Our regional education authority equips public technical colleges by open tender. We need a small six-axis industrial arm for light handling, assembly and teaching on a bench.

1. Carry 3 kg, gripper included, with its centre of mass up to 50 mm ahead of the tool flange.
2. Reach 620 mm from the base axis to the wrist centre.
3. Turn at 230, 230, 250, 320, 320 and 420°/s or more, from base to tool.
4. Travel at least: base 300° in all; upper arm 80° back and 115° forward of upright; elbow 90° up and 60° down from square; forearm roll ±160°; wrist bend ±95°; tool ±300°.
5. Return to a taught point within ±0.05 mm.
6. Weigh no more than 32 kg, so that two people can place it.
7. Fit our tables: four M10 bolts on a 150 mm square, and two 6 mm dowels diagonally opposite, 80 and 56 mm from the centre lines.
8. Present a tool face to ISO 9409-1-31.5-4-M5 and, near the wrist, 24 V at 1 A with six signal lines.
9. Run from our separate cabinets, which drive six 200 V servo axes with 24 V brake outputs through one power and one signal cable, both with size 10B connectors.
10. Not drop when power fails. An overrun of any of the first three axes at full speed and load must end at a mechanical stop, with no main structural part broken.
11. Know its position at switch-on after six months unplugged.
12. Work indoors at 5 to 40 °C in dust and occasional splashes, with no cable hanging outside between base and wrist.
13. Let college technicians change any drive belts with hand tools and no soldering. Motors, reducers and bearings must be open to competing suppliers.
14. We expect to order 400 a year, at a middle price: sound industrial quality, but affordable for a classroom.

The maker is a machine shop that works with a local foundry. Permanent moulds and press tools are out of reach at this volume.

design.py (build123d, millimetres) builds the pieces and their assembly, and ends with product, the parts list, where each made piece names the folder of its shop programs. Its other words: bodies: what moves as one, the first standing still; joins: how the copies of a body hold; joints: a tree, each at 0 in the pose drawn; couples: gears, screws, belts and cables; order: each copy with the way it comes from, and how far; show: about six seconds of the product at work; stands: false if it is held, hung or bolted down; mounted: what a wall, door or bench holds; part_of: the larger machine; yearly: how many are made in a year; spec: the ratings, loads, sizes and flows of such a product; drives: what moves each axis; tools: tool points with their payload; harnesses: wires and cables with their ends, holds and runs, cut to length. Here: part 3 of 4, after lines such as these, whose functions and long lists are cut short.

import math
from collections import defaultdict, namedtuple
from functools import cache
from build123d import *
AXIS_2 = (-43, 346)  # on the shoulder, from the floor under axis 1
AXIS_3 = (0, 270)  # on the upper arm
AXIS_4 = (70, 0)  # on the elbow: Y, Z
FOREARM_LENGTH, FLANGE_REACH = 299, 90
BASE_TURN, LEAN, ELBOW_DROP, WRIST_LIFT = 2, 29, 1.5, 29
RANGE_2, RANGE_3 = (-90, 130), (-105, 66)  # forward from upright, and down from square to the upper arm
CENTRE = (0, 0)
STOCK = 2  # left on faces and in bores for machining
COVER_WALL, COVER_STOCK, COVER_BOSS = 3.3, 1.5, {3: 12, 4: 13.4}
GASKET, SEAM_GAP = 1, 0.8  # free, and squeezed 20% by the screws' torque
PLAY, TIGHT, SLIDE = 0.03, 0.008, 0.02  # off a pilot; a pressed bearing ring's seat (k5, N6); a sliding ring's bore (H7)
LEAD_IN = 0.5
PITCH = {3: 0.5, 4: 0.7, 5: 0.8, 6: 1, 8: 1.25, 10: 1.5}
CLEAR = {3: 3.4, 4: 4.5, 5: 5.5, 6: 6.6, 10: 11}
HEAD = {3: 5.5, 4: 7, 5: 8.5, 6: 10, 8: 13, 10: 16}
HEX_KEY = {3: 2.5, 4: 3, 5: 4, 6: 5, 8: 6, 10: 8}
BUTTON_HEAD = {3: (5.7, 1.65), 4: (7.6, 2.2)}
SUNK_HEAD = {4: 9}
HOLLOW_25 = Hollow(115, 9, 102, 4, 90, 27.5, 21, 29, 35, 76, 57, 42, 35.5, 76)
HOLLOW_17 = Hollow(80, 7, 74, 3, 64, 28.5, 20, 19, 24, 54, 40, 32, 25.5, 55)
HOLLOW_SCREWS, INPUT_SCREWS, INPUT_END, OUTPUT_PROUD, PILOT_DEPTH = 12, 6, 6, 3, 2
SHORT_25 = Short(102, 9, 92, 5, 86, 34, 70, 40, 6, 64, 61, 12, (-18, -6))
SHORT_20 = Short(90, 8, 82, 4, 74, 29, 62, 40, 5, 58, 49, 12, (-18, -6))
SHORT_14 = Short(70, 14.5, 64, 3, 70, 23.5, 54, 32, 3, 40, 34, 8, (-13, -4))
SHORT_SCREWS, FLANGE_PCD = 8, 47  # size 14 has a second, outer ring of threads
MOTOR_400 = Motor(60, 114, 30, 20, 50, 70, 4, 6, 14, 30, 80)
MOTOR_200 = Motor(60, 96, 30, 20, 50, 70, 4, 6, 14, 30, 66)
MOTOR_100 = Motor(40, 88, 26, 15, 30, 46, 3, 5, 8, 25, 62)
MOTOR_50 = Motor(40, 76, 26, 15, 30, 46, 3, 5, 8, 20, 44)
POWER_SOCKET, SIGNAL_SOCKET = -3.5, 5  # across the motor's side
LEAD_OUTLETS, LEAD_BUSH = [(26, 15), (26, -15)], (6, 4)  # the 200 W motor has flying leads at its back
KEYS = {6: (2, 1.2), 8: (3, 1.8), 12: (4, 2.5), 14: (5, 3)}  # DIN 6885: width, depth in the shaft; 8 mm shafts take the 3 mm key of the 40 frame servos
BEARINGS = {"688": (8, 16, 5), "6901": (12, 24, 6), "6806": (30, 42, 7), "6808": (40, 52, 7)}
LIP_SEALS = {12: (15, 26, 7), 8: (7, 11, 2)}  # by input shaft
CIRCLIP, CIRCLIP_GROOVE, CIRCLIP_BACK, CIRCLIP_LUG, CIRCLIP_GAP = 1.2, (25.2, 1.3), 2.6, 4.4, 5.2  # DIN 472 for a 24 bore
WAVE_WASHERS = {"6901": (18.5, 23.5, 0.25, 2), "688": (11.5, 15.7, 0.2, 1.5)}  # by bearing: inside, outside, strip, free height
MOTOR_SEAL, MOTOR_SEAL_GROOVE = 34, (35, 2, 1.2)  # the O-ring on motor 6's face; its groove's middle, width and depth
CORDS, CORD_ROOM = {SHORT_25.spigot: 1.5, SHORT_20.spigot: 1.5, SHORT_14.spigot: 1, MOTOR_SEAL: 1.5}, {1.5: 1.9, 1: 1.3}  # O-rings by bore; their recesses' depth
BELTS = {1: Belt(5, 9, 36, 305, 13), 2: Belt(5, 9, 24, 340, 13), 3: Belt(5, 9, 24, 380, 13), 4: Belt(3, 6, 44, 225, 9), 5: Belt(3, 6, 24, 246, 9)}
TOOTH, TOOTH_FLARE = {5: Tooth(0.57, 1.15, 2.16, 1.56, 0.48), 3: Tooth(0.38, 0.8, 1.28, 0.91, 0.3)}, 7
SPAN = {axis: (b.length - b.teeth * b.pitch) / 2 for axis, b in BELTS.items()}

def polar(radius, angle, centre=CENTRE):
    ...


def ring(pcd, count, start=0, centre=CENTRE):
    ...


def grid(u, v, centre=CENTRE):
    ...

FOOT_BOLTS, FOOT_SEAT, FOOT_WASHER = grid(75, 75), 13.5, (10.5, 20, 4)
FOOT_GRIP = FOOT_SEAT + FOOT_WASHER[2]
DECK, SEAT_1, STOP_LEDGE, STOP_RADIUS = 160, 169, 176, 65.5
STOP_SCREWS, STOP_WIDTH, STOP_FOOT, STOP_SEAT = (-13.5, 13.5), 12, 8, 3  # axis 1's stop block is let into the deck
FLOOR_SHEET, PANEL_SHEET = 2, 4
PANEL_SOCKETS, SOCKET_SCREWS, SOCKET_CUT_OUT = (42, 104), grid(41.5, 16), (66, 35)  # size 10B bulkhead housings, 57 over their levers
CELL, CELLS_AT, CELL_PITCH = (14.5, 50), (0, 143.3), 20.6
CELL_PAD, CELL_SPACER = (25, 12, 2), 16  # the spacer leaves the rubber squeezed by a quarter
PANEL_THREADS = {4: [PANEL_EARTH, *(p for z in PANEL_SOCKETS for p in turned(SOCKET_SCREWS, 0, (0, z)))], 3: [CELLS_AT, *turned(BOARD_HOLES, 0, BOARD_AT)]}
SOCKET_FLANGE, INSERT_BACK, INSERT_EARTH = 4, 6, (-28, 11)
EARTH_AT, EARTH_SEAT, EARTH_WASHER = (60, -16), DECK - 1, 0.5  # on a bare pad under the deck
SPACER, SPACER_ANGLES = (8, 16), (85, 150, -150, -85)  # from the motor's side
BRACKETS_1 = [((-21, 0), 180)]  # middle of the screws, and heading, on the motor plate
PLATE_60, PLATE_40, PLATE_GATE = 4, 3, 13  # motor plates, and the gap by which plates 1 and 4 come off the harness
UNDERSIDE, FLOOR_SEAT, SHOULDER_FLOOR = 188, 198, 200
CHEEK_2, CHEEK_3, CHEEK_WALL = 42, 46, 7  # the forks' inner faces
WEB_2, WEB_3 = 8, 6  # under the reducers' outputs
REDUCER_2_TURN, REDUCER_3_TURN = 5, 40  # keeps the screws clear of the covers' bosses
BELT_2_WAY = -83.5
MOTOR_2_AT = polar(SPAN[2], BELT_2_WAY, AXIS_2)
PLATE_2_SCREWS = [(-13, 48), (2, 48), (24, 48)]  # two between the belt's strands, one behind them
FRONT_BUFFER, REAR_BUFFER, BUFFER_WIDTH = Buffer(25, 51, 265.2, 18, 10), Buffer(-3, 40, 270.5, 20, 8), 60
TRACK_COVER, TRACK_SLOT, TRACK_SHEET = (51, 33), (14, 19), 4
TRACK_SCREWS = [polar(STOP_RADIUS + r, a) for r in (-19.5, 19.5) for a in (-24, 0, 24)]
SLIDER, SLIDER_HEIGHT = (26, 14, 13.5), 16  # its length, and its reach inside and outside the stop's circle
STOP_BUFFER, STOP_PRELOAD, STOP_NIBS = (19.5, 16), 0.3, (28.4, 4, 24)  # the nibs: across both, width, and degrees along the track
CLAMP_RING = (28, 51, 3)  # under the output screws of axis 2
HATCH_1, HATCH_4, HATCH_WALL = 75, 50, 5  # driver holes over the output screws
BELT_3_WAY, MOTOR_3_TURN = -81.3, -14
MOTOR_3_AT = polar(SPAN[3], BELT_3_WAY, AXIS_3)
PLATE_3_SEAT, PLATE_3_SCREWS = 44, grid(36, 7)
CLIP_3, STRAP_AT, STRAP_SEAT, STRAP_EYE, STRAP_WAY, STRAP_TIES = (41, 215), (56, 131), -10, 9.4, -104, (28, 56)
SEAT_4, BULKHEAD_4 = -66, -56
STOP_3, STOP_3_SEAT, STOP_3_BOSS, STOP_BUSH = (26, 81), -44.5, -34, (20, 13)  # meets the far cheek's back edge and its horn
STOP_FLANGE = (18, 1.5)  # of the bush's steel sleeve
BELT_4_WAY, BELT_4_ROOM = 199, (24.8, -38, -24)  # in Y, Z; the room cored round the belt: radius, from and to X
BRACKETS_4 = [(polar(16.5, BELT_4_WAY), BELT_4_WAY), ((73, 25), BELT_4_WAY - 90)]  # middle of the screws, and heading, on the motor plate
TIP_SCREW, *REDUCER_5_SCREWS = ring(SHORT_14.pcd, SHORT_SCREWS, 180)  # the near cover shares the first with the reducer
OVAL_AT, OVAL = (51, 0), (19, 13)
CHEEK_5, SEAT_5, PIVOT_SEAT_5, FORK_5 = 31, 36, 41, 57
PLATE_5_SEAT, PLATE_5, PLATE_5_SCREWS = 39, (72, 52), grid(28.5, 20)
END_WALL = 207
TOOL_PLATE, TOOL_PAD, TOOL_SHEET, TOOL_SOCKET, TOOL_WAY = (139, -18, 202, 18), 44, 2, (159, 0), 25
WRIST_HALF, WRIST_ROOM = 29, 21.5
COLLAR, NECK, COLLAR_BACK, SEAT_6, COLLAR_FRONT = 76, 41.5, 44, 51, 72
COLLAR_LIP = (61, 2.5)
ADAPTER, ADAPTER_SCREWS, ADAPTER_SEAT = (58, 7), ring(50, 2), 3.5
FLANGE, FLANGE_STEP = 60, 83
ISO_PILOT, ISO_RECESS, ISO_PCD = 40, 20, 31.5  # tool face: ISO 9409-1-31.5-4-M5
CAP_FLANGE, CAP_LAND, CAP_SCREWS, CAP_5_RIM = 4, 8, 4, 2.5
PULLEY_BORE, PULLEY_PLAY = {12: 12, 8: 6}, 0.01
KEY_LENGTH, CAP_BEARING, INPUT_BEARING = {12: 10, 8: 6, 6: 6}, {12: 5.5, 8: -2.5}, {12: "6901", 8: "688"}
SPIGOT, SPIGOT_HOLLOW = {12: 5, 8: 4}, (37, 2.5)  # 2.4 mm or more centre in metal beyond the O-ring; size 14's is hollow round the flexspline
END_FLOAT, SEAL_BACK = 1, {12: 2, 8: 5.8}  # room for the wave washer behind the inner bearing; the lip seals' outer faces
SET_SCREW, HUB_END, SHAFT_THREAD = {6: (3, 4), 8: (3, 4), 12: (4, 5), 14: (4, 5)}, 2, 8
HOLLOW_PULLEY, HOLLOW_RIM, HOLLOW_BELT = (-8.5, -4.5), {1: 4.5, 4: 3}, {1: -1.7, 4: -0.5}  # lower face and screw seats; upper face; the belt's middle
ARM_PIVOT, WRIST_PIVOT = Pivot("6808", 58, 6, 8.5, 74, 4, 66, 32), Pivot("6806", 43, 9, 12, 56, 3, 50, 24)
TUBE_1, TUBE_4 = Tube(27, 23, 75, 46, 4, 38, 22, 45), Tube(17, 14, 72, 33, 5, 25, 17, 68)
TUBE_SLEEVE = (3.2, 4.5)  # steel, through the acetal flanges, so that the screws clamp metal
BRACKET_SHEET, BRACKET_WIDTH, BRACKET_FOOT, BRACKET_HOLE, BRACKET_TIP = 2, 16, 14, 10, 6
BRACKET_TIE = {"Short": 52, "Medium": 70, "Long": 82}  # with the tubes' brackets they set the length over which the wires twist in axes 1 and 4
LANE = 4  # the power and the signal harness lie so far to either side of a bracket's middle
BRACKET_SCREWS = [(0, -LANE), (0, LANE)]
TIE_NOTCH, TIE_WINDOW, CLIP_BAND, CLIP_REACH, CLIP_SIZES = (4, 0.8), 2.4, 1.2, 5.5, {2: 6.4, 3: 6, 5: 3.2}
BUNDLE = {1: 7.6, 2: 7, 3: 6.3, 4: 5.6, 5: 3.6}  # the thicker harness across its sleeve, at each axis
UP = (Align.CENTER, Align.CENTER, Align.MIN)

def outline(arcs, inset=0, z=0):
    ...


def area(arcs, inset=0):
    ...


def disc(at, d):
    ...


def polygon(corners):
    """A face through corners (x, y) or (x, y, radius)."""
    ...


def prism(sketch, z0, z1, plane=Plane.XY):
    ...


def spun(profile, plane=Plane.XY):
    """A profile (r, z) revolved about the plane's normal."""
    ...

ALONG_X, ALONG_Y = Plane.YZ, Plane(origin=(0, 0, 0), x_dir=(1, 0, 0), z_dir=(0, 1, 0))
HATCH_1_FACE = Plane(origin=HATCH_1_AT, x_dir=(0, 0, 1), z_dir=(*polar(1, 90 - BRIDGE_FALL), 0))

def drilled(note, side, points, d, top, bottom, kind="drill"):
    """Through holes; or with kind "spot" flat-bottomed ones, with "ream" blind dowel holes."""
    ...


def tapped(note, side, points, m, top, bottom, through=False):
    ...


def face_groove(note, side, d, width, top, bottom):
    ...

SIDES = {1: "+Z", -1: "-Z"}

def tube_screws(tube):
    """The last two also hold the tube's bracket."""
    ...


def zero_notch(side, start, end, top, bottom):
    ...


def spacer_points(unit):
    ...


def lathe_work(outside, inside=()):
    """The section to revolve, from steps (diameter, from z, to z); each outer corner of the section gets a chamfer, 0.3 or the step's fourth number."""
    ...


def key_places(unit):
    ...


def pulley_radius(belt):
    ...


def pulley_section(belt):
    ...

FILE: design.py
def make_motor_adapter():
    """Between motor 6 and its reducer; the motor's face is z = 0. The O-ring lies in that face, so that the motor's whole pilot centres."""
    (d, thick), (hollow, floor), (groove, width, depth) = ADAPTER, SPIGOT_HOLLOW, MOTOR_SEAL_GROOVE
    face = thick - 0.1  # the reducer seats on the wrist body, not on the adapter
    with BuildPart() as adapter:
        revolve(lathe_work([(d - PLAY, 0, face, LEAD_IN), (SHORT_14.spigot - PLAY, face, thick + SPIGOT[8])],
                           [(MOTOR_50.pilot, 0, thick + floor), (hollow, thick + floor, thick + SPIGOT[8])]), Axis.Z)
        face_groove("O-ring groove", "-Z", groove, width, 0, depth)
        tapped("motor screws", "+Z", ring(MOTOR_50.pcd, 4, 45), MOTOR_50.m, face, 0, through=True)
        drilled("counterbores", "+Z", ADAPTER_SCREWS, 6, face, ADAPTER_SEAT, "spot")
        drilled("screw holes", "+Z", ADAPTER_SCREWS, CLEAR[3], ADAPTER_SEAT, 0)
    return adapter.part


def make_wrist_collar():
    """Its skirt stops short of the wrist body, so that its screws clamp the reducer."""
    unit, length, gap = SHORT_14, COLLAR_FRONT - SEAT_6, 0.2
    lip, face = COLLAR_LIP[0], length - COLLAR_LIP[1]
    with BuildPart() as collar:
        revolve(lathe_work([(COLLAR, gap, face, 0.8), (lip, face, length)], [(unit.od, gap, unit.flange, LEAD_IN), (unit.out + 1, unit.flange, length)]), Axis.Z)
        drilled("counterbores", "+Z", ring(unit.pcd, SHORT_SCREWS), 6, length, length - 4, "spot")
        drilled("screw holes", "+Z", ring(unit.pcd, SHORT_SCREWS), CLEAR[3], length - 4, unit.flange)
        zero_notch("+Z", polar(COLLAR / 2 + 3, -22.5), polar(lip / 2 + 2.5, -22.5), face, length - 4)
    return collar.part


def make_tool_flange():
    """Sits on the output of reducer 6 at z = 0. Its tool face is ISO 9409-1-31.5-4-M5."""
    step, face = (a - SEAT_6 - SHORT_14.length for a in (FLANGE_STEP, FLANGE_REACH))
    with BuildPart() as flange:
        revolve(lathe_work([(FLANGE, -PILOT_DEPTH, step, 0.8), (ISO_PILOT - 0.02, step, face, 0.8)],
                           [(SHORT_14.out, -PILOT_DEPTH, 0), (0, 0, face - 6), (ISO_RECESS, face - 6, face, LEAD_IN)]), Axis.Z)
        drilled("counterbores", "+Z", ring(FLANGE_PCD, SHORT_SCREWS, 22.5), 6, step, 5, "spot")
        drilled("screw holes", "+Z", ring(FLANGE_PCD, SHORT_SCREWS, 22.5), CLEAR[3], 5, 0)
        tapped("tool screws", "+Z", ring(ISO_PCD, 4, 45), 5, face, face - 8)
        drilled("dowel hole", "+Z", [(ISO_PCD / 2, 0)], 5, face, face - 6, "ream")
        zero_notch("+Z", (FLANGE / 2 + 3.5, 0), (FLANGE / 2 - 0.5, 0), step, -PILOT_DEPTH)
    return flange.part


# ================================================================ bought pieces
def steps(*rounds, mode=Mode.ADD):
    """Rounds (diameter, from z, to z) on the axis of the part being built."""
    for d, z0, z1 in rounds:
        with Locations((0, 0, z0)):
            Cylinder(d / 2, z1 - z0, align=UP, mode=mode)


def holes(points, d, z0, z1):
    with Locations(*[(*p, z0) for p in points]):
        Cylinder(d / 2, z1 - z0, align=UP, mode=Mode.SUBTRACT)


def key_top(d):
    return d / 2 + KEYS[d][0] - KEYS[d][1]


def keyed_bore(d, z0, z1, set_screw_at=None):
    holes([CENTRE], d + 0.02, z0, z1)
    with Locations((key_top(d) / 2 + 0.1, 0, z0)):
        Box(key_top(d), KEYS[d][0] + 0.02, z1 - z0, align=UP, mode=Mode.SUBTRACT)
    if set_screw_at is not None:
        with Locations(Pos(0, 0, set_screw_at) * Rot(0, 90, 0)):
            Cylinder(SET_SCREW[d][0] / 2, 40, align=UP, mode=Mode.SUBTRACT)


def hex_socket(size, top, depth):
    add(prism(polygon(ring(size / math.cos(math.pi / 6), 6)), top - depth, top), mode=Mode.SUBTRACT)


def make_cap_screw(m, length):
    with BuildPart() as screw:
        steps((m, -length, 0), (HEAD[m], 0, m))
        chamfer(screw.edges().group_by(Axis.Z)[-1] + screw.edges().group_by(Axis.Z)[0], m / 10)
        hex_socket(HEX_KEY[m], m, 0.55 * m)
    return screw.part


def make_button_screw(m, length):
    d, high = BUTTON_HEAD[m]
    with BuildPart() as screw:
        add(spun([(0, -length), (0.4 * m, -length), (m / 2, 0.1 * m - length), (m / 2, 0), (d / 2, 0), (d / 2, 0.25 * high), (0.38 * d, 0.7 * high), (0.23 * d, high), (0, high)]))
        hex_socket(HEX_KEY[m] - 0.5, high, 0.6 * high)
    return screw.part


def make_sunk_screw(m, length):
    r = SUNK_HEAD[m] / 2
    with BuildPart() as screw:
        add(spun([(0, -length), (0.4 * m, -length), (m / 2, 0.1 * m - length), (m / 2, m / 2 - r), (r, 0), (0, 0)]))
        hex_socket(HEX_KEY[m] - 0.5, 0, 0.4 * m)
    return screw.part


def make_set_screw(m, length):
    with BuildPart() as screw:
        steps((m, -length, 0))
        chamfer(screw.edges().group_by(Axis.Z)[0], 0.12 * m)
        hex_socket(m / 2, 0, 0.39 * length)
    return screw.part


def make_ring(inside, outside, length, edge=0):
    with BuildPart() as part:
        steps((outside, 0, length))
        holes([CENTRE], inside, 0, length)
        if edge:
            chamfer(part.edges().filter_by(GeomType.CIRCLE), edge)
    return part.part


def make_circlip():
    """Sprung into its groove; it thins toward the lugs."""
    r, eye = CIRCLIP_GROOVE[0] / 2, CIRCLIP_LUG / 2
    spread = math.degrees(math.asin((CIRCLIP_GAP / 2 + eye) / (r - eye)))
    with BuildPart() as circlip:
        with BuildSketch():
            Circle(r)
            with Locations((0, -0.2 * CIRCLIP_BACK)):
                Circle(r - 0.8 * CIRCLIP_BACK, mode=Mode.SUBTRACT)
            add(polygon([CENTRE, *(polar(2 * r, s * spread - 90) for s in SIDES)]), mode=Mode.SUBTRACT)
            add([area([(*polar(reach, s * spread - 90), eye) for reach in (r - eye, r)]) for s in SIDES])
            Circle(r, mode=Mode.INTERSECT)
            with Locations(*[polar(r - eye, s * spread - 90) for s in SIDES]):
                Circle(1, mode=Mode.SUBTRACT)
        extrude(amount=CIRCLIP)
    return circlip.part


def make_bearing_ring(size, outer):
    d, od, width = BEARINGS[size]
    race, groove = d + 0.32 * (od - d), d + 0.14 * (od - d)
    with BuildPart() as part:
        if outer:
            add(make_ring(race + 0.6, od, width, 0.25))
            add(Pos(0, 0, 0.3 * width) * make_ring(groove + 0.3, race + 0.6, 0.4 * width))
        else:
            add(make_ring(d, race, width, 0.25))
            add(Pos(0, 0, 0.3 * width - 0.04) * make_ring(groove, od, 0.4 * width + 0.08), mode=Mode.SUBTRACT)
    return part.part


def make_o_ring(d):
    with BuildPart() as o_ring:
        Torus((d + CORDS[d]) / 2, CORDS[d] / 2)
    return o_ring.part


def make_lip_seal(shaft):
    d, od, width = LIP_SEALS[shaft]
    r, wall = d / 2, (od - d) / 2
    case = [(0.93, 0), (1, 0.1), (1, 0.9), (0.93, 1), (0.72, 1), (0.72, 0.28)]
    lip = [(0.3, 0.28), (0.25, 0.42), (0.36, 0.6), (0.36, 0.88), (0.23, 0.95), (0, 0.72), (0.2, 0.28), (0.22, 0)]
    with BuildPart() as seal:
        add(spun([(r + a * wall, b * width) for a, b in case] + [(r + a * width, b * width) for a, b in lip]))
    return seal.part


def make_wave_washer(size):
    inside, outside, strip, _ = WAVE_WASHERS[size]
    swing = (END_FLOAT + 0.2 - strip) / 2
    rims = [Edge.make_spline([(*polar(d / 2, a), swing * (1 + math.cos(math.radians(3 * a))) - 0.1) for a in range(0, 360, 15)], periodic=True) for d in (inside, outside)]
    with BuildPart() as washer:
        add(Solid.extrude(Face.make_surface_from_curves(*rims), (0, 0, strip)))
    return washer.part


def make_stop_bush():
    (d, length), (flange, thickness) = STOP_BUSH, STOP_FLANGE
    with BuildPart() as bush:
        steps((d, thickness, length))
        fillet(bush.edges().filter_by(GeomType.CIRCLE), 0.5)
        steps((flange, 0, thickness))
        holes([CENTRE], 8.2, 0, length)
    return bush.part


def make_key(d):
    with BuildPart() as key:
        with BuildSketch():
            SlotOverall(KEY_LENGTH[d], KEYS[d][0])
        extrude(amount=KEYS[d][0])
    return key.part


def motor_section(motor):
    """The square frame with a flute at each corner for the screws."""
    with BuildSketch() as frame:
        Rectangle(motor.frame, motor.frame)
        with Locations(*ring(motor.pcd + 14, 4, 45)):
            RectangleRounded(HEAD[motor.m] + 11, HEAD[motor.m] + 11, HEAD[motor.m] / 2, mode=Mode.SUBTRACT)
    return frame.sketch


def make_motor(motor):
    """Flange, stator and brake; the shaft leaves along +Z, and the two keyed sockets face +X."""
    rear = motor.encoder - motor.length
    with BuildPart() as case:
        with BuildSketch():
            RectangleRounded(motor.frame, motor.frame, motor.frame / 8)
        extrude(amount=-motor.ear)
        extrude(motor_section(motor), amount=rear)
        steps((motor.pilot - 0.02, 0, motor.ear / 2))
        with BuildSketch(Plane.XY.offset(rear + motor.brake)):  # seam of the brake's housing
            Rectangle(motor.frame, motor.frame)
            Rectangle(motor.frame - 1, motor.frame - 1, mode=Mode.SUBTRACT)
        extrude(amount=0.6, mode=Mode.SUBTRACT)
        holes(ring(motor.pcd, 4, 45), CLEAR[motor.m], -motor.ear, 0)
        steps(*[(d + 0.6, z0 - 0.3, z1 + 0.3) for d, z0, z1 in rotor_steps(motor)], mode=Mode.SUBTRACT)
        if motor is MOTOR_200:
            add([solid for at in LEAD_OUTLETS for solid in prism(disc(at, LEAD_BUSH[0]), rear - LEAD_BUSH[1], rear)])
        else:
            for across, size in ((POWER_SOCKET, (12, 7.2, 10.2)), (SIGNAL_SOCKET, (6, 4.5, 11.6))):
                with Locations((motor.frame / 2, across, -motor.sockets)):
                    Box(*size, mode=Mode.SUBTRACT)
    return case.part


def rotor_steps(motor):
    """Shaft, magnets and brake disc."""
    rear = motor.encoder - motor.length
    return (motor.shaft, rear + 1, motor.reach), (motor.frame / 2, rear + motor.brake + 3, -2 * motor.ear), (0.6 * motor.frame, rear + 4, rear + 7)


def make_rotor(motor):
    with BuildPart() as rotor:
        steps(*rotor_steps(motor))
        with BuildSketch(Plane.YZ):
            with Locations((0, (motor.reach + 5) / 2)):
                SlotOverall(motor.reach - 7, KEYS[motor.shaft][0], rotation=90)
        extrude(amount=key_top(motor.shaft))
        holes([CENTRE], motor.m, motor.reach - SHAFT_THREAD, motor.reach)
    return rotor.part


def make_encoder(motor):
    with BuildPart() as encoder:
        steps((0.86 * motor.frame, -motor.length, motor.encoder - motor.length))
        fillet(encoder.edges().group_by(Axis.Z)[0], motor.frame / 12)
    return encoder.part


def make_hollow_housing(u):
    with BuildPart() as case:
        steps((u.body - 0.02, -u.depth, u.rise - OUTPUT_PROUD))
        chamfer(case.edges().filter_by(GeomType.CIRCLE), 0.8)
        steps((u.od, 0, u.flange))
        holes(ring(u.pcd, HOLLOW_SCREWS), CLEAR[u.m], 0, u.flange)
        holes(spacer_points(u), 4, -u.depth, 8 - u.depth)
        steps((u.out + 0.6, 2, u.rise), (u.shaft + 0.6, -u.depth, 2), mode=Mode.SUBTRACT)
    return case.part


def make_hollow_output(u):
    with BuildPart() as output:
        steps((u.out - 0.02, 2.3, u.rise))
        chamfer(output.edges().filter_by(GeomType.CIRCLE), 0.4)
        holes(ring(u.out_pcd, HOLLOW_SCREWS), u.m, u.rise - 8, u.rise)
        holes([CENTRE], u.shaft + 0.6, 0, u.rise)
    return output.part


def make_hollow_input(u):
    low = -u.depth - INPUT_END
    with BuildPart() as shaft:
        steps((u.shaft, low, u.rise - 1), (u.end - 0.02, low, -u.depth - 0.4))
        holes(ring(u.end_pcd, INPUT_SCREWS), 3, low, low + 4.5)
        holes([CENTRE], u.bore, low, u.rise)
    return shaft.part


def make_short_housing(u):
    """Circular spline and the outer race of the crossed roller bearing; its back is z = 0."""
    with BuildPart() as case:
        steps((u.od - 0.02, -u.flange, 0))
        if u.body < u.od:
            steps((u.body, OUTPUT_PROUD - u.length, -u.flange))
            holes(ring(u.pcd, SHORT_SCREWS), u.m, -u.flange, 0)
        else:
            holes(ring(u.pcd, SHORT_SCREWS), CLEAR[u.m], -u.flange, 0)
        cord = CORDS[u.spigot]
        steps((u.spigot + 1.6 * cord, -CORD_ROOM[cord], 0), (u.spigot, -SPIGOT[u.bore] - 0.5, 0), mode=Mode.SUBTRACT)
        steps((u.wave + 2.6, -u.length, 0), (u.out + 0.6, -u.length, u.wave_z[0] + 3.3), mode=Mode.SUBTRACT)
    return case.part


def output_rings(u):
    return ring(u.out_pcd, SHORT_SCREWS) + ring(FLANGE_PCD, SHORT_SCREWS, 22.5) * (u is SHORT_14)


def make_short_output(u):
    """Flexspline cup on the bearing's inner race, with a seat for the input shaft's inner bearing and its wave washer."""
    (low, high), (_, outer, width) = u.wave_z, BEARINGS[INPUT_BEARING[u.bore]]
    with BuildPart() as output:
        steps((u.out - 0.02, -u.length, low + 3), (u.wave + 2, low, high))
        chamfer(output.edges().group_by(Axis.Z)[0], 0.4)
        steps((u.wave + 0.6, low + 0.5, high), (outer + SLIDE, low - width - END_FLOAT, high), mode=Mode.SUBTRACT)
        holes(output_rings(u), u.out_m, -u.length, u.out_m + 4 - u.length)
    return output.part


def make_wave_generator(u, hub=False):
    """With a hub it caps the motor's shaft, and a screw draws it onto the shaft's end."""
    low, high = u.wave_z
    with BuildPart() as generator:
        steps((u.wave, low + 2, high), (1.25 * u.bore + 0.5, low, high), *[(14.5, low - HUB_END, 2)] * hub)
        keyed_bore(u.bore, low, 2)
        holes([CENTRE], CLEAR[3], low - HUB_END, high)
    return generator.part


def make_pulley(belt, d, flanged=True):
    """With a keyway and a set screw over it; the belt's middle is z = 0."""
    r, half = pulley_radius(belt), belt.pulley_width / 2
    with BuildPart() as pulley:
        with BuildSketch():
            add(pulley_section(belt))
        extrude(amount=half - 1, both=True)
        if flanged:
            steps((2 * r + belt.pitch, half - 1, half), (2 * r + belt.pitch, -half, 1 - half))
        keyed_bore(d, -half, half, 0)
    return pulley.part


def make_belt(axis):
    """Round the reducer's pulley at the origin and the motor's pulley on +X."""
    belt, span = BELTS[axis], SPAN[axis]
    land, back, depth, root, _ = TOOTH[belt.pitch]
    r = pulley_radius(belt) + land

    def point(s, h):  # s clockwise from the top of the first pulley, h outside the pitch line
        half, s = divmod(s % belt.length, belt.length / 2)
        x, y = (s, r + h) if s < span else polar(r + h, 90 - math.degrees((s - span) / r), (span, 0))
        return (span - x, -y) if half else (x, y)

    flank = [(0.35 * root, 0.88 * depth), (0.8 * root, 0.48 * depth), (0.9 * root, -0.02)]
    tooth = [(-u, h) for u, h in flank[::-1]] + flank
    inside = [point(k * belt.pitch + u, -land - h) for k in range(belt.length // belt.pitch) for u, h in tooth]
    with BuildPart() as loop:
        extrude(Face(outline([(0, 0, r + back), (span, 0, r + back)]), [Wire.make_polygon(inside)]), amount=belt.width / 2, both=True)
    return loop.part


def make_blanking_plug(d):
    r = d / 2
    with BuildPart() as plug:
        add(spun([(0, 1.5), (r + 1, 1.5), (r + 2.5, 0), (r, 0), (r, -HATCH_WALL), (r + 2, -HATCH_WALL), (r - 1, -HATCH_WALL - 1.5), (r - 2.5, -HATCH_WALL - 1.5), (r - 2.5, -0.5), (0, -0.5)]))
    return plug.part


def make_oval_plug():
    length, width = OVAL
    with BuildPart() as plug:
        for inset, z, thick in ((0, 0, 0.8), (2, -COVER_WALL, COVER_WALL), (0.8, -COVER_WALL - 1, 1)):
            with BuildSketch(Plane.XY.offset(z)):
                SlotOverall(length - inset, width - inset)
            extrude(amount=thick)
    return plug.part


def make_p_clip(d):
    """The screw stands on the origin; the harness runs along Y beside it."""
    t, r = CLIP_BAND, d / 2
    with BuildPart() as clip:
        with BuildSketch(Plane.XZ):
            add(polygon([(-r - CLIP_REACH, 0), (3.7, 0), (3.7, 2 * t), (-r - CLIP_REACH, 2 * t)]))
            with Locations((-r - CLIP_REACH, r + t + 0.05)):
                Circle(r + t)
                Circle(r, mode=Mode.SUBTRACT)
        extrude(amount=4, both=True)
        holes([CENTRE], CLEAR[3], 0, 2 * t)
    return clip.part


def make_cell():
    with BuildPart() as cell:
        Cylinder(CELL[0] / 2, CELL[1])
        fillet(cell.edges().filter_by(GeomType.CIRCLE), 1)
    return cell.part


def make_socket_housing():
    with BuildPart() as housing:
        with BuildSketch():
            RectangleRounded(93, 43, 4)
        extrude(amount=SOCKET_FLANGE)
        with BuildSketch():
            RectangleRounded(73, 43, 4)
        extrude(amount=28)
        with BuildSketch(Plane.XY.offset(15)):  # locking levers
            with Locations(*grid(24, 25.5)):
                Rectangle(20, 3)
        extrude(amount=19)
        with BuildSketch(Plane.XZ):  # their pivots
            with Locations((-24, 20), (24, 20)):
                Circle(3)
        extrude(amount=28.5, both=True)
        with BuildSketch():
            RectangleRounded(*(size - 1 for size in SOCKET_CUT_OUT), 2)
        extrude(amount=28, mode=Mode.SUBTRACT)
        holes(SOCKET_SCREWS, CLEAR[4], 0, SOCKET_FLANGE)
    return housing.part


def make_socket_insert(male=False):
    """The power inlet is male, so that the cabinet's live cable ends in shrouded sockets."""
    with BuildPart() as insert:
        with BuildSketch(Plane.XY.offset(-INSERT_BACK)):
            RectangleRounded(*(size - 1 for size in SOCKET_CUT_OUT), 2)
        extrude(amount=INSERT_BACK + 26)
        if male:
            with Locations((0, 0, 14)):
                Box(48, 31, 12, align=UP, mode=Mode.SUBTRACT)
        with Locations((0, 0, 14 if male else 16)):
            with GridLocations(6.5, 4.6, 7, 6):
                Cylinder(0.8 if male else 1.3, 10, align=UP, mode=Mode.ADD if male else Mode.SUBTRACT)
    return insert.part


def make_tool_socket():
    with BuildPart() as socket:
        steps((23, 0, 3), (20, 3, 7), (22, 7, 15.5), (16, -9, 0))
        chamfer(socket.edges().group_by(Axis.Z)[-1], 0.8)
        holes([CENTRE], 16, 9, 16)
        holes([CENTRE, *ring(10, 7)], 1.5, 4, 9)
    return socket.part


def make_socket_nut():
    with BuildPart() as nut:
        with BuildSketch():
            RegularPolygon(9.5, 6, major_radius=False)
            Circle(8, mode=Mode.SUBTRACT)
        extrude(amount=3)
    return nut.part


# ================================================================ list of pieces
YELLOW = "#f7b91b paint"
PIECES = {}


def made(names, material, finish):
    for name in names:
        PIECES[name] = {"folder": name.lower().replace(" ", "_"), "material": material, "finish": finish}


def bought(name, sold_as, material, finish, grams, **more):
    PIECES[name] = {"bought": sold_as, "material": material, "finish": finish, "grams": grams, **more}


def threads(points, m, z0, z1):
    return [{"male": False, "d": m, "pitch": PITCH[m], "from": [*p, z0], "to": [*p, z1]} for p in points]


def set_thread(d, z, radius):
    m = SET_SCREW[d][0]
    return [{"male": False, "d": m, "pitch": PITCH[m], "from": [radius, 0, z], "to": [key_top(d), 0, z]}]


# the foundry delivers the six links solution treated and aged to T6, and the covers as cast
made(["Base", "Shoulder", "Upper arm", "Elbow housing", "Forearm", "Wrist body", "Elbow cover"], "aluminium A356", YELLOW)
made([f"{side} {link} cover" for side in ("Near", "Far") for link in ("shoulder", "arm", "forearm")], "aluminium A356", YELLOW)
made(["Wrist collar"], "aluminium 6061-T6", YELLOW)
made(["Connector panel", "Bottom plate", "Socket plate"], "mild steel S235", YELLOW)
made(["Input cap 2", "Input cap 3", "Input cap 5", "Motor adapter", "Hollow pulley 1", "Hollow pulley 4"], "aluminium 6061-T6", "aluminium")
made(["Tool flange", "Arm pivot", "Wrist pivot", "Clamp ring"], "steel C45", "blackened steel")
made(["Arm input shaft", "Wrist input shaft"], "alloy steel 42CrMo4", "bright steel")
made(["Stop block", "Stop slider"], "alloy steel 42CrMo4", "blackened steel")
made(["Stop buffer", "Shoulder buffer", "Rear shoulder buffer", "Cell pad"], "rubber NBR", "black rubber")  # 90 Shore A for the stops, 40 for the cells
made(["Motor spacer", "Pulley spacer"], "free-cutting steel 11SMnPb30", "zinc steel")
made(["Cable tube 1", "Cable tube 4"], "acetal (POM)", "white plastic")
made([*(f"Motor plate {axis}" for axis in BELTS), "Track cover"], "mild steel S235", "zinc steel")
made(["Short cable bracket", "Medium cable bracket", "Long cable bracket", "Tube bracket 1", "Tube bracket 4", "Cable strap", "Wire anchor", "Cell clamp"], "steel DC01", "zinc steel")
made([f"{place} gasket" for place in ("Shoulder", "Arm", "Near forearm", "Far forearm", "Upper elbow", "Lower elbow", "Panel", "Bottom", "Socket")], "rubber NBR", "black rubber")
made(["Battery board"], "FR4", "green")
PIECES["Connector panel"]["threads"] = [thread for m, points in PANEL_THREADS.items() for thread in threads(points, m, PANEL_SHEET, 0)]

MOTORS = {400: MOTOR_400, 200: MOTOR_200, 100: MOTOR_100, 50: MOTOR_50}
for watts, torque, grams in ((400, 1.27, (1200, 300, 70)), (200, 0.64, (900, 210, 70)), (100, 0.32, (480, 80, 40)), (50, 0.16, (400, 55, 40))):
    size = MOTORS[watts]
    sold_as = (f"AC servo motor {watts} W 200 V, {torque} N m, to 4300 rpm or more, {size.frame} mm frame, shaft seal, "
               f"24 V spring-applied brake of {torque} N m or more, 17-bit multi-turn absolute encoder")
    bought(f"Motor and brake {watts} W", sold_as, "steel", "black paint", grams[0])
    bought(f"Rotor {watts} W", sold_as, "steel", "bright steel", grams[1], threads=threads([CENTRE], size.m, size.reach, size.reach - SHAFT_THREAD))
    bought(f"Encoder {watts} W", sold_as, "pbt", "#8c1c18 plastic", grams[2])

RATIOS = {1: 100, 2: 100, 3: 100, 4: 80, 5: 80, 6: 50}
TORQUES = {1: (67, 157), 2: (67, 157), 3: (40, 82), 4: (22, 43), 5: (7.8, 23), 6: (5.4, 18)}
for axis, size, u, grams in ((1, 25, HOLLOW_25, (1430, 420, 200)), (4, 17, HOLLOW_17, (640, 200, 100))):
    sold_as = f"strain wave reducer, hollow unit {size} with tapped rear cover, {RATIOS[axis]} to 1, {TORQUES[axis][0]} N m, crossed roller bearing"
    low = -u.depth - INPUT_END
    bought(f"Reducer {axis} housing", sold_as, "alloy steel", "grey steel", grams[0], threads=threads(spacer_points(u), 4, -u.depth, 8 - u.depth))
    bought(f"Reducer {axis} output", sold_as, "bearing steel", "bright steel", grams[1], threads=threads(ring(u.out_pcd, HOLLOW_SCREWS), u.m, u.rise, u.rise - 8))
    bought(f"Wave generator {axis}", sold_as, "alloy steel", "bright steel", grams[2], threads=threads(ring(u.end_pcd, INPUT_SCREWS), 3, low, low + 4.5))

for axis, size, u, grams in ((2, 25, SHORT_25, (640, 500, 180)), (3, 20, SHORT_20, (470, 290, 110)), (5, 14, SHORT_14, (240, 170, 40)), (6, 14, SHORT_14, (240, 170, 50))):
    sold_as = f"strain wave reducer, short cup unit {size}, {RATIOS[axis]} to 1, {TORQUES[axis][0]} N m, crossed roller bearing"
    fixing = {} if u is SHORT_14 else {"threads": threads(ring(u.pcd, SHORT_SCREWS), u.m, 0, -u.flange)}
    bought(f"Reducer {axis} housing", sold_as, "alloy steel", "grey steel", grams[0], **fixing)
    bought(f"Reducer {axis} output", sold_as, "bearing steel", "blackened steel", grams[1], threads=threads(output_rings(u), u.out_m, -u.length, u.out_m + 4 - u.length))
    bought(f"Wave generator {axis}", sold_as, "alloy steel", "bright steel", grams[2])

for size, grams in (("688", None), ("6901", None), ("6806", 24), ("6808", 32)):
    for part, share in (("inner", 0.25), ("outer", 0.75)):
        if grams:
            bought(f"Bearing {size} {part} ring", "ball bearing {}-2RS, {} x {} x {}".format(size, *BEARINGS[size]), "bearing steel", "ground steel", share * grams)
        else:
            PIECES[f"Bearing {size} {part} ring"] = {"bought": f"BEARING {size}"}
for axis, b in BELTS.items():
    bought(f"Belt {axis}", f"timing belt HTD {b.pitch}M, {b.width} wide, endless, {b.length} long", "rubber", "black rubber", round(b.length * b.width * b.pitch / 1300), flexible=True)
for d, cord in CORDS.items():
    PIECES[f"O-ring {d}"] = {"bought": f"ORING {d}x{cord}"}
for length in (TUBE_1.thick, TUBE_4.thick):
    bought(f"Sleeve {length}", "steel spacer sleeve (compression limiter) {} x {} x {}".format(*TUBE_SLEEVE, length), "steel", "zinc steel", round(0.06 * length, 2))
for d in (HATCH_1, HATCH_4):
    bought(f"Blanking plug {d}", f"blanking grommet for a {d} mm hole, NBR", "rubber", "black rubber", d // 5)
for d in CLIP_SIZES.values():
    bought(f"P-clip {d}", f"nylon P-clip {d} mm, 8 wide, M3", "pa6", "black plastic", 0.7, flexible=True)
bought("Lip seal", "rotary shaft seal 15 x 26 x 7, type A, nbr", "rubber", "black rubber", 5.5)
bought("Wrist lip seal", "rotary shaft seal G 7 x 11 x 2, nbr", "rubber", "black rubber", 0.3)
bought("Circlip", "bore circlip DIN 472 24 x 1.2, groove 25.2 x 1.3", "spring steel", "blackened steel", 1.4, flexible=True)
for size, (inside, outside, strip, free) in WAVE_WASHERS.items():
    bought(f"Wave washer {size}", f"wave spring washer for ball bearings, {inside} x {outside} x {strip}, {free} high when free", "spring steel", "blackened steel",
          round((outside ** 2 - inside ** 2) * strip / 162, 2), flexible=True)
bought("Stop bush", "buffer bush 8.2 x 20 x 13, urethane rubber 95 Shore A bonded on a 13 mm steel sleeve with an 18 mm flange", "rubber", "black rubber", 12)
bought("Key 4", "parallel key DIN6885 A 4 x 4 x 10, steel C45", "steel", "bright steel", 1.1)
bought("Key 3", "parallel key DIN6885 A 3 x 3 x 6, steel C45", "steel", "bright steel", 0.4)
bought("Key 2", "parallel key DIN6885 A 2 x 2 x 6, steel C45", "steel", "bright steel", 0.2)
bought("Oval plug", "oval blanking grommet 17 x 11, NBR", "rubber", "black rubber", 1)
bought("Cell", "lithium cell ER14505 3.6 V 2.4 Ah, not rechargeable, with PTC protection, leads and plug", "steel", "#1f6fc0 plastic", 19)
bought("Board spacer", "nylon spacer sleeve 3.2 x 6 x 5", "pa6", "white plastic", 0.15)
bought("Cell spacer", f"nylon spacer sleeve 3.2 x 6 x {CELL_SPACER}", "pa6", "white plastic", 0.3)
for name, contacts in (("Inlet", "male"), ("Socket", "female")):
    sold_as = f"heavy-duty connector, size 10B bulkhead housing with flange gasket, 42 {contacts} crimp contacts and leading earth, 250 V 10 A"
    bought(f"{name} housing", sold_as, "aluminium", "grey paint", 110)
    bought(f"{name} insert", sold_as, "pc", "#c9c9c4 plastic", 70)
SOCKET_THREAD = {"d": 16, "pitch": 1, "from": [0, 0, 0]}
bought("Tool socket", "circular panel socket, 8 poles, 60 V 2 A, M16 x 1", "brass", "nickel", 28, threads=[{"male": True, **SOCKET_THREAD, "to": [0, 0, -9]}])
bought("Tool socket nut", PIECES["Tool socket"]["bought"], "brass", "nickel", 3, threads=[{"male": False, **SOCKET_THREAD, "to": [0, 0, 3]}])
bought("Earth washer", "serrated lock washer DIN6798 A 4.3", "steel", "zinc steel", 0.15)
bought("Foot washer", "thick hardened washer M10, {} x {} x {}".format(*FOOT_WASHER), "steel", "blackened steel", 7)
bought("Foot bolt", "socket cap screw M10 to the table, drawn as far as the mounting face", "steel", "zinc steel", 31, hosted=True,
       threads=[{"male": True, "d": 10, "pitch": PITCH[10], "from": [0, 0, -3], "to": [0, 0, -FOOT_GRIP]}])

# ================================================================ places, in the order of assembly
BASE_AT = Rot(0, 0, BASE_TURN)
SHOULDER_AT = Plane.XZ.location
ARM_AT = SHOULDER_AT * Pos(*AXIS_2) * Rot(0, 0, -LEAN)
ELBOW_AT = ARM_AT * Pos(*AXIS_3) * Rot(0, 0, ELBOW_DROP)
FOREARM_AT = ELBOW_AT * Pos(-FOREARM_LENGTH, AXIS_4[0])
WRIST_AT = FOREARM_AT * Rot(0, 0, -WRIST_LIFT)
FLIP = Rot(180, 0, 0)

PLACES, BODIES, JOINS, ORDER = defaultdict(list), defaultdict(list, base=[]), [], []
JOINTS, COUPLES, DRIVES, ENDS, HOLDS = [], [], {}, {}, {"Power": {}, "Signals": {}}
PLUGS = {"motor": "Micro-Fit 2x3", "encoder": "JST GH 8"}


def point(frame, x=0, y=0, z=0):
    return [round(v, 4) for v in (frame * Pos(x, y, z)).position]


def way(frame, x=0, y=0, z=1):
    return [round(v, 6) for v in (frame * Pos(x, y, z)).position - frame.position]


def lift(frame, z, turn=0):
    return frame * Pos(0, 0, z) * Rot(0, 0, turn)


def put(piece, body, *places):
    names = [f"{piece}-{len(PLACES[piece]) + k + 1}" for k in range(len(places))]
    PLACES[piece] += places
    BODIES[body] += names
    return names


def step(order, copies, frame=None, travel=40):
    """These copies come down the frame's Z, or up it if travel is negative."""
    order.append({"put": copies, **({"from": way(frame, z=math.copysign(1, travel)), "travel": abs(travel)} if frame else {})})
    return copies


def group(order, name, steps_of_group):
    order.append({"group": name, "steps": steps_of_group})
    return ["@" + name]


def screws(order, body, frame, points, m, length, kind="Screw"):
    """Heads on the frame's XY plane, shanks down its Z."""
    # every screw and set screw goes in with medium thread locker, which also seals the through threads
    name, standard = f"{kind} M{m}x{length}", "ISO7380" if "utton" in kind else "ISO10642" if "sunk" in kind else "ISO4762"
    PIECES[name] = {"bought": f"{standard} M{m}x{length}", "finish": "yellow zinc steel" if kind.startswith("Cover") else "blackened steel"}
    return step(order, put(name, body, *[frame * Pos(*p) for p in points]), frame, length + 6)


def earth_screw(order, end, body, seat, lug_way):
    """On a bare seat, with a serrated washer; the ring lug's wire leaves at the angle lug_way."""
    head = lift(seat, EARTH_WASHER)
    step(order, put("Earth washer", body, seat), seat, 12)
    ENDS[end] = {"on": screws(order, body, head, [CENTRE], 4, 5 if end == "panel" else 8, "Earth screw")[0], "by": "ring M4", "at": point(head), "out": way(head, *polar(1, lug_way), 0), "row": way(head)}


def gasket_under(piece, body, plate):
    step(ORDER, put(piece, body, lift(plate, -(GASKET + SEAM_GAP) / 2)), plate)


def hinge(name, on, moves, frame, limits=None):
    JOINTS.append({"name": name, "type": "hinge", "on": on, "moves": moves, "at": point(frame), "axis": way(frame), **({"range": limits} if limits else {})})


def bearing(size, inner_body, outer_body, frame):
    return put(f"Bearing {size} inner ring", inner_body, frame) + put(f"Bearing {size} outer ring", outer_body, frame)


def set_screw(order, body, frame, d):
    m, length = SET_SCREW[d]
    PIECES[f"Set screw M{m}x{length}"] = {"bought": f"ISO4026 M{m}x{length}"}
    place = frame * Pos(key_top(d) + length, 0, 0) * Rot(0, 90, 0)
    step(order, put(f"Set screw M{m}x{length}", body, place), place, 30)


def pulley(order, body, frame, belt, d, flanged=True):
    name, r = f"Pulley {belt.pitch}M {belt.teeth} bore {d}", pulley_radius(belt)
    bought(name, f"timing pulley HTD {belt.pitch}M, {belt.teeth} teeth, {belt.width} mm belt, {'two' if flanged else 'no'} flanges, no hub, bore {d}, keyway", "aluminium 6061", "aluminium",
           round((r * r - d * d / 4) * belt.pulley_width / 125), threads=set_thread(d, 0, r - TOOTH[belt.pitch].depth))
    copy = step(order, put(name, body, frame), frame)
    set_screw(order, body, frame, d)
    return copy[0]


def motor(order, axis, watts, link, face, turn, rotor_turn, screw_length=None):
    """A servo motor screwed to what lies on its face."""
    size, case = MOTORS[watts], lift(face, 0, turn)
    parts = put(f"Motor and brake {watts} W", link, case) + put(f"Rotor {watts} W", f"rotor {axis}", lift(face, 0, rotor_turn)) + put(f"Encoder {watts} W", link, case)
    step(order, parts, face, -40)
    screws(order, link, lift(case, -size.ear) * FLIP, ring(size.pcd, 4, 45), size.m, screw_length or size.ear + size.m)
    hinge(f"motor {axis}", link, f"rotor {axis}", face)
    DRIVES[axis] = parts[:2]
    for (end, plug), across, outlet in zip(PLUGS.items(), (POWER_SOCKET, SIGNAL_SOCKET), LEAD_OUTLETS):
        if size is MOTOR_200:
            ENDS[f"{end}{axis}"] = {"on": parts[0], "by": "lead", "at": point(case, *outlet, size.encoder - size.length - LEAD_BUSH[1]), "out": way(case, z=-1), "row": way(case, 0, 1, 0)}
        else:
            ENDS[f"{end}{axis}"] = {"on": parts[0], "by": plug, "at": point(case, size.frame / 2, across, -size.sockets), "out": way(case, 1, 0, 0), "row": way(case)}


def belted_motor(axis, watts, link, plate, run, face_z, turn):
    """Plate, motor and pulley as a group. run: the reducer's pulley at its origin, the motor on +X, the belt's middle on z = 0."""
    belt, order = BELTS[axis], []
    mesh = 90 + SPAN[axis] % belt.pitch * 360 / (belt.teeth * belt.pitch)
    step(order, put(f"Motor plate {axis}", link, plate))
    motor(order, axis, watts, link, run * Pos(SPAN[axis], 0, face_z), turn, mesh)
    return order, pulley(order, f"rotor {axis}", lift(run * Pos(SPAN[axis], 0), 0, mesh), belt, MOTORS[watts].shaft)


def belt_drive(order, axis, link, run, motor_pulley, input_pulley):
    """The loose belt is looped round the motor's flanged pulley, and slides sideways onto the plain one.
    A spring balance then draws the motor along the plate's slots while the screws are tightened."""
    belt = put(f"Belt {axis}", link, run)
    order.append({"put": belt, "in_place": "wound"})
    hinge(f"input {axis}", link, f"wave {axis}", run)
    reduction(axis, f"input {axis}")
    COUPLES.append({"follows": f"motor {axis}", "drive": f"input {axis}", "between": [motor_pulley, input_pulley], "belt": belt[0]})


def reduction(axis, follower):
    COUPLES.append({"follows": follower, "drive": f"axis {axis}", "ratio": -RATIOS[axis], "between": [f"Wave generator {axis}-1", f"Reducer {axis} output-1"], "unit": True})


def ties(hold, copy, frame, places, along):
    for holds, at in zip(HOLDS.values(), places):
        holds[hold] = {"tie": copy, "at": point(frame, *at), "along": way(frame, *along)}


def bracket(order, body, frame, length, hold, bundle, size, side):
    """A cable bracket whose screws stand to either side of the frame's origin. The power harness lies on this side of its back."""
    place = frame * Pos(-BRACKET_HOLE, 0)
    copy = step(order, put(f"{size} cable bracket", body, place), frame, 30)[0]
    screws(order, body, lift(frame, BRACKET_SHEET), BRACKET_SCREWS, 3, length)
    ties(hold, copy, place, [(-bundle / 2 - 0.2, side * s * LANE, BRACKET_TIE[size]) for s in SIDES], (0, 0, 1))


def fit_tube(axis, tube, body, seat, travel):
    order = []
    step(order, put(f"Cable tube {axis}", body, seat))
    step(order, put(f"Sleeve {tube.thick}", body, *[seat * Pos(*p) for p in tube_screws(tube)]), seat, 10)
    step(ORDER, group(ORDER, f"tube {axis}", order), seat, travel)
    screws(ORDER, body, lift(seat, tube.thick), tube_screws(tube)[:1], 3, 10)


def fit_tube_bracket(axis, tube, body, seat, hold):
    place = lift(seat * Pos(tube.leg, 0), tube.thick, 180)
    copy = step(ORDER, put(f"Tube bracket {axis}", body, place), seat, 12)[0]
    screws(ORDER, body, lift(seat, tube.thick + BRACKET_SHEET), tube_screws(tube)[1:], 3, 12)
    ties(hold, copy, place, [(BRACKET_SHEET + BUNDLE[axis] / 2 + 0.2, s * LANE, tube.tie) for s in SIDES], (0, 0, 1))


def p_clips(axis, body, frame, at, cheek, turn):
    """One for each harness, back to back under one screw."""
    d, seat = CLIP_SIZES[axis], lift(frame * Pos(*at), -cheek - STOCK - 1, turn) * FLIP
    for holds, place in zip(HOLDS.values(), (seat, lift(seat, 2 * CLIP_BAND, 180))):
        copy = step(ORDER, put(f"P-clip {d}", body, place), seat, 20)[0]
        holds[f"clip{axis}"] = {"by": copy, "at": point(place, -d / 2 - CLIP_REACH, 0, d / 2 + CLIP_BAND), "along": way(place, 0, 1, 0)}
    screws(ORDER, body, lift(seat, 4 * CLIP_BAND), [CENTRE], 3, 10)


def hollow_drive(axis, unit, watts, link, next_link, seat, output_turn, motor_turn, thickness, brackets, holds, reach, sidestep=CENTRE):
    """Axes 1 and 4: the reducer goes in from the output's side, its motor from the other."""
    end, rear, order = -unit.depth - INPUT_END, -unit.depth - SPACER[1] - thickness, []
    shaft, run = lift(seat, 0, 90), lift(seat, end + HOLLOW_BELT[axis])
    step(order, put(f"Reducer {axis} housing", link, seat) + put(f"Reducer {axis} output", next_link, lift(seat, 0, output_turn)) + put(f"Wave generator {axis}", f"wave {axis}", shaft))
    wheel = step(order, put(f"Hollow pulley {axis}", f"wave {axis}", lift(shaft, end)), seat, -20)
    screws(order, f"wave {axis}", lift(shaft, end + HOLLOW_PULLEY[1]) * FLIP, ring(unit.end_pcd, INPUT_SCREWS), 3, 8)
    step(ORDER, group(ORDER, f"reducer {axis}", order), seat, 70)
    screws(ORDER, link, lift(seat, unit.flange), ring(unit.pcd, HOLLOW_SCREWS), unit.m, 4 * unit.m)
    step(ORDER, put("Motor spacer", link, *[seat * Pos(*p, rear + thickness) for p in spacer_points(unit)]), seat, -reach)
    order, motor_pulley = belted_motor(axis, watts, link, lift(seat, rear), run, rear - end - HOLLOW_BELT[axis], motor_turn)
    for (at, turn), hold in zip(brackets, holds):
        bracket(order, link, lift(seat * Pos(*at), rear, turn) * FLIP, BRACKET_SHEET + thickness, *hold)
    belt_drive(order, axis, link, run, motor_pulley, wheel[0])
    ORDER.append({"put": group(ORDER, f"motor {axis}", order), "path": [way(seat, *sidestep, -2), way(seat, z=-reach)]})
    screws(ORDER, link, lift(seat, rear) * FLIP, spacer_points(unit), 4, 25)


def input_unit(axis, unit, link, next_link, back, shaft):
    """Shaft, cap, wave generator, bearings and pulley as a group. Each bearing ring is pressed by a sleeve on that ring, never through the balls."""
    d, size, body, order = unit.bore, INPUT_BEARING[unit.bore], f"wave {axis}", []

    def key(seat, z):
        place = shaft * Pos(seat / 2 - KEYS[seat][1], 0, z) * Rot(0, 90, 0)
        step(order, put(f"Key {KEYS[seat][0]}", body, place), place, 10)

    spindle = step(order, put("Arm input shaft" if d == 12 else "Wrist input shaft", body, shaft))[0]
    cap, outer = put(f"Input cap {axis}", link, back), bearing(size, body, link, lift(shaft, CAP_BEARING[d]))
    seal = put("Lip seal" if d == 12 else "Wrist lip seal", link, lift(back, SEAL_BACK[d]) * FLIP)
    if d == 12:  # the filled cap is pressed on through the spacer
        cap_order = [{"put": cap}]
        for copies_in_cap in (outer, put("Circlip", link, lift(back, CAP_BEARING[d] - CIRCLIP)), seal):
            step(cap_order, copies_in_cap, shaft, -25)
        step(order, group(order, f"cap {axis}", cap_order), shaft)
        step(order, put("Pulley spacer", body, lift(shaft, CAP_BEARING[d] + BEARINGS[size][2])), shaft)
    else:  # the bearing onto the shaft, the cap onto the backed outer ring, and the seal last
        for copies_on_shaft in (outer, cap, seal):
            step(order, copies_on_shaft, shaft, 25)
    key(d, key_places(unit)[0])
    step(order, put(f"Wave generator {axis}", body, shaft), shaft, -30)
    inner = step(order, bearing(size, body, next_link, lift(shaft, unit.wave_z[0] - BEARINGS[size][2])), shaft, -20)
    JOINS.extend([[inner[0], spindle, "press"], [outer[0], spindle, "press"], [outer[1], *cap, "press"], [*seal, *cap, "press"]])
    key(PULLEY_BORE[d], key_places(unit)[1])
    wheel = pulley(order, body, lift(shaft, key_places(unit)[1]), BELTS[axis], PULLEY_BORE[d], flanged=False)
    # the cap's bearing locates the shaft; the inner one floats in the reducer's output, on a wave washer that preloads both
    step(ORDER, put(f"Wave washer {size}", next_link, lift(shaft, unit.wave_z[0] - BEARINGS[size][2] - END_FLOAT)), shaft, 60)
    step(ORDER, group(ORDER, f"input {axis}", order), shaft, 60)
    return wheel


def pivot_unit(axis, piece, p, link, next_link, hub, seat):
    order = []
    pivot = step(order, put(piece, link, seat))[0]
    rings = step(order, bearing(p.bearing, link, next_link, lift(seat, -p.nose - BEARINGS[p.bearing][2])), seat, -20)
    JOINS.extend([[rings[0], pivot, "press"], [rings[1], hub, "glue"]])  # the outer ring slides to its place unstrained, and sets in removable bearing retainer
    step(ORDER, group(ORDER, f"pivot {axis}", order), seat)
    screws(ORDER, link, lift(seat, p.thick), ring(p.pcd, CAP_SCREWS), 3, 10)


def short_reducer(order, axis, link, next_link, back, output, travel):
    step(order, put(f"Reducer {axis} housing", link, back) + put(f"Reducer {axis} output", next_link, output), back, travel)


def o_ring(order, unit, link, back, travel):
    cord = CORDS[unit.spigot]
    step(order, put(f"O-ring {unit.spigot}", link, lift(back, cord / 2 - CORD_ROOM[cord])), back, travel)


def arm_joint(axis, unit, link, next_link, piece, centre, frame, cheek, turn, web, belt_way, comes_from):
    """Axes 2 and 3: the next link slides into the fork with the reducer on it; cap and pivot then centre it from both sides."""
    back, order = lift(centre, cheek, turn), []
    hub = step(order, put(piece, next_link, frame))[0]
    short_reducer(order, axis, link, next_link, back, lift(frame, cheek), 50)
    under = lift(frame, cheek - unit.length - web) * FLIP
    if unit is SHORT_25:  # 8 x 14 kN on a radius of 20 mm hold 270 N m at a friction of 0.12
        step(order, put("Clamp ring", next_link, under), under, 50)
        under = lift(under, CLAMP_RING[2])
    screws(order, next_link, under, ring(unit.out_pcd, SHORT_SCREWS), unit.out_m, 20 if unit is SHORT_25 else 12)
    o_ring(order, unit, link, back, 10)
    ORDER.append({"put": group(ORDER, next_link, order), "from": way(centre, *comes_from, 0), "travel": 200})
    wheel = input_unit(axis, unit, link, next_link, back, lift(centre, cheek, belt_way + 90))
    screws(ORDER, link, lift(back, CHEEK_WALL), ring(unit.pcd, SHORT_SCREWS), unit.m, 14)
    screws(ORDER, link, lift(back, CHEEK_WALL + CAP_FLANGE), ring(unit.spigot + CAP_LAND, CAP_SCREWS, 22.5), 3, 10, "Button screw")  # low heads, under the belt
    pivot_unit(axis, "Arm pivot", ARM_PIVOT, link, next_link, hub, lift(centre, -cheek - CHEEK_WALL, turn + 22.5) * FLIP)
    return lift(centre, cheek + key_places(unit)[1], belt_way), wheel


# ---- axis 1
step(ORDER, put("Base", "base", BASE_AT))
hinge("axis 1", "base", "shoulder", lift(BASE_AT, SEAT_1), [BASE_TURN - 167, BASE_TURN + 167])
hollow_drive(1, HOLLOW_25, 400, "base", "shoulder", lift(BASE_AT, SEAT_1, 90), 15 - BASE_TURN, 180, PLATE_60, BRACKETS_1, [("below1", BUNDLE[1], "Long", -1)], 160)
earth_screw(ORDER, "earth1", "base", BASE_AT * Pos(*EARTH_AT, EARTH_SEAT) * FLIP, -90)
STOP_1_AT = BASE_AT * Pos(-STOP_RADIUS, 0, STOP_LEDGE - STOP_FOOT) * Rot(0, 0, 90)
step(ORDER, put("Stop block", "base", STOP_1_AT), STOP_1_AT)
screws(ORDER, "base", lift(STOP_1_AT, STOP_SEAT), [(x, 0) for x in STOP_SCREWS], 5, 12)
TRACK_AT, turret = Pos(0, 0, UNDERSIDE + TRACK_SHEET) * FLIP, []
step(turret, put("Shoulder", "shoulder", SHOULDER_AT))
step(turret, put("Stop buffer", "shoulder", TRACK_AT * FLIP, lift(TRACK_AT, -STOP_BUFFER[1])), TRACK_AT)
# the greased slider meets the block 1.6 degrees past each end of the range, and moves only in an overrun
step(turret, put("Stop slider", "shoulder", lift(TRACK_AT * Pos(STOP_RADIUS, 0), -SLIDER_HEIGHT, -90)), TRACK_AT)
step(turret, put("Track cover", "shoulder", TRACK_AT), TRACK_AT)
screws(turret, "shoulder", lift(TRACK_AT, TRACK_SHEET), TRACK_SCREWS, 4, 12, "Countersunk screw")
step(ORDER, group(ORDER, "shoulder", turret), BASE_AT)
screws(ORDER, "shoulder", Pos(0, 0, FLOOR_SEAT), ring(HOLLOW_25.out_pcd, HOLLOW_SCREWS, 15), 4, 14)
TUBE_1_AT = Pos(0, 0, FLOOR_SEAT)
fit_tube(1, TUBE_1, "shoulder", TUBE_1_AT, 300)

# ---- axis 2
SEAT_2, BELT_Z = CHEEK_2 + CHEEK_WALL, key_places(SHORT_25)[1]
PLATE_2_AT, PLUG_1_AT = SHOULDER_AT * Pos(*MOTOR_2_AT, SEAT_2), SHOULDER_AT * HATCH_1_FACE.location
drive_2, pulley_2 = belted_motor(2, 400, "shoulder", PLATE_2_AT, lift(SHOULDER_AT * Pos(*AXIS_2), CHEEK_2 + BELT_Z, BELT_2_WAY), CHEEK_WALL - BELT_Z, -BELT_2_WAY)
ORDER.append({"put": group(ORDER, "motor 2", drive_2), "path": [way(SHOULDER_AT, 0, 0, 3), way(SHOULDER_AT, 14, 4, 0), way(SHOULDER_AT, 0, 0, 170)]})
screws(ORDER, "shoulder", lift(PLATE_2_AT, PLATE_60), PLATE_2_SCREWS, 4, 10)
fit_tube_bracket(1, TUBE_1, "shoulder", TUBE_1_AT, "above1")
JOINS.append([*step(ORDER, put(f"Blanking plug {HATCH_1}", "shoulder", PLUG_1_AT), PLUG_1_AT, 140), "Shoulder-1", "snap"])
for piece, b in (("Shoulder buffer", FRONT_BUFFER), ("Rear shoulder buffer", REAR_BUFFER)):  # the upper arm lands on one about half a degree past each end of the range
    place = SHOULDER_AT * Rot(0, 0, b.slope) * Pos(b.along, b.seat) * ALONG_Y.location
    JOINS.append([*step(ORDER, put(piece, "shoulder", place), place, 140), "Shoulder-1", "glue"])
hinge("axis 2", "shoulder", "upper arm", ARM_AT, [LEAN + end for end in RANGE_2])
run_2, wheel_2 = arm_joint(2, SHORT_25, "shoulder", "upper arm", "Upper arm", SHOULDER_AT * Pos(*AXIS_2), ARM_AT, CHEEK_2, REDUCER_2_TURN, WEB_2, BELT_2_WAY, (0, 1))
belt_drive(ORDER, 2, "shoulder", run_2, pulley_2, wheel_2)

# ---- axis 3
hinge("axis 3", "upper arm", "elbow", ELBOW_AT, [end - ELBOW_DROP for end in RANGE_3])
run_3, wheel_3 = arm_joint(3, SHORT_20, "upper arm", "elbow", "Elbow housing", ARM_AT * Pos(*AXIS_3), ELBOW_AT, CHEEK_3, REDUCER_3_TURN, WEB_3, BELT_3_WAY, (0, 1))
STRAP = lift(ARM_AT * Pos(*STRAP_AT), STRAP_SEAT, STRAP_WAY) * FLIP
ORDER.append({"put": put("Cable strap", "upper arm", STRAP), "path": [way(STRAP, z=3), way(ARM_AT, -32, 35.5, 0), way(STRAP, z=70)]})
screws(ORDER, "upper arm", lift(STRAP, BRACKET_SHEET), [CENTRE], 5, 10)
PLATE_3_AT = lift(ARM_AT * Pos(*MOTOR_3_AT), PLATE_3_SEAT, MOTOR_3_TURN)
drive_3, pulley_3 = belted_motor(3, 200, "upper arm", PLATE_3_AT, run_3, PLATE_3_SEAT - CHEEK_3 - BELT_Z, MOTOR_3_TURN - 90 - BELT_3_WAY)
belt_drive(drive_3, 3, "upper arm", run_3, pulley_3, wheel_3)

# ---- axis 4
SEAT_4_AT = ELBOW_AT * Plane(origin=(SEAT_4, *AXIS_4), x_dir=(0, *polar(1, BELT_4_WAY)), z_dir=(-1, 0, 0)).location
END_WALL_AT = FOREARM_AT * Plane(origin=(END_WALL, 0, 0), x_dir=(0, 0, 1), z_dir=(-1, 0, 0)).location
hinge("axis 4", "elbow", "forearm", SEAT_4_AT, [-180, 180])
hollow_drive(4, HOLLOW_17, 100, "elbow", "forearm", SEAT_4_AT, BELT_4_WAY + 15, BELT_4_WAY, PLATE_40, BRACKETS_4,
             [("behind4", BUNDLE[4], "Medium", 1), ("after3", BUNDLE[3], "Short", -1)], 130, polar(4, BELT_4_WAY))
STOP_3_AT = ELBOW_AT * Pos(*STOP_3, STOP_3_SEAT) * FLIP
step(ORDER, put("Stop bush", "elbow", STOP_3_AT), STOP_3_AT)
screws(ORDER, "elbow", lift(STOP_3_AT, STOP_BUSH[1]), [CENTRE], 8, 25, "Stop screw")
step(ORDER, put("Forearm", "forearm", FOREARM_AT), SEAT_4_AT)
screws(ORDER, "forearm", END_WALL_AT, ring(HOLLOW_17.out_pcd, HOLLOW_SCREWS, 15), 3, 12)
fit_tube(4, TUBE_4, "forearm", END_WALL_AT, 330)
fit_tube_bracket(4, TUBE_4, "forearm", END_WALL_AT, "ahead4")
JOINS.append([*step(ORDER, put(f"Blanking plug {HATCH_4}", "forearm", lift(END_WALL_AT, END_WALL - FORK_5)), END_WALL_AT, 120), "Forearm-1", "snap"])
TOOL_PAD_AT = FOREARM_AT * Pos(0, TOOL_PAD + SEAM_GAP) * ALONG_Y.location
TOOL_SOCKET_AT = TOOL_PAD_AT * Pos(*TOOL_SOCKET, TOOL_SHEET)
outlet = []
step(outlet, put("Socket plate", "forearm", TOOL_PAD_AT))
step(outlet, put("Tool socket", "forearm", TOOL_SOCKET_AT), TOOL_PAD_AT)
step(outlet, put("Tool socket nut", "forearm", lift(TOOL_SOCKET_AT, -TOOL_SHEET - 3)), TOOL_PAD_AT, -20)

# ---- axis 5
BACK_5 = SEAT_5 + SHORT_14.flange
BACK_5_AT, PLATE_5_AT, RUN_5 = lift(FOREARM_AT, BACK_5), FOREARM_AT * Pos(SPAN[5], 0, PLATE_5_SEAT), lift(FOREARM_AT, BACK_5 + key_places(SHORT_14)[1])
hinge("axis 5", "forearm", "wrist", WRIST_AT, [WRIST_LIFT - 110, WRIST_LIFT + 110])
step(ORDER, put("Wrist body", "wrist", WRIST_AT), END_WALL_AT, 100)
short_reducer(ORDER, 5, "forearm", "wrist", BACK_5_AT, lift(WRIST_AT, BACK_5), 40)
screws(ORDER, "wrist", lift(WRIST_AT, WRIST_HALF - PILOT_DEPTH - 3.5) * FLIP, ring(SHORT_14.out_pcd, SHORT_SCREWS), 3, 8)
o_ring(ORDER, SHORT_14, "forearm", BACK_5_AT, 10)
wheel_5 = input_unit(5, SHORT_14, "forearm", "wrist", BACK_5_AT, lift(FOREARM_AT, BACK_5, 90))
screws(ORDER, "forearm", lift(BACK_5_AT, CAP_5_RIM), REDUCER_5_SCREWS, 3, 22, "Button screw")
pivot_unit(5, "Wrist pivot", WRIST_PIVOT, "forearm", "wrist", "Wrist body-1", lift(FOREARM_AT, -PIVOT_SEAT_5, 45) * FLIP)

drive_5, pulley_5 = belted_motor(5, 100, "forearm", PLATE_5_AT, RUN_5, PLATE_5_SEAT - BACK_5 - key_places(SHORT_14)[1], 0)
belt_drive(drive_5, 5, "forearm", RUN_5, pulley_5, wheel_5)
step(ORDER, group(ORDER, "motor 5", drive_5), FOREARM_AT, 110)
screws(ORDER, "forearm", lift(PLATE_5_AT, PLATE_40), PLATE_5_SCREWS, 3, 8)
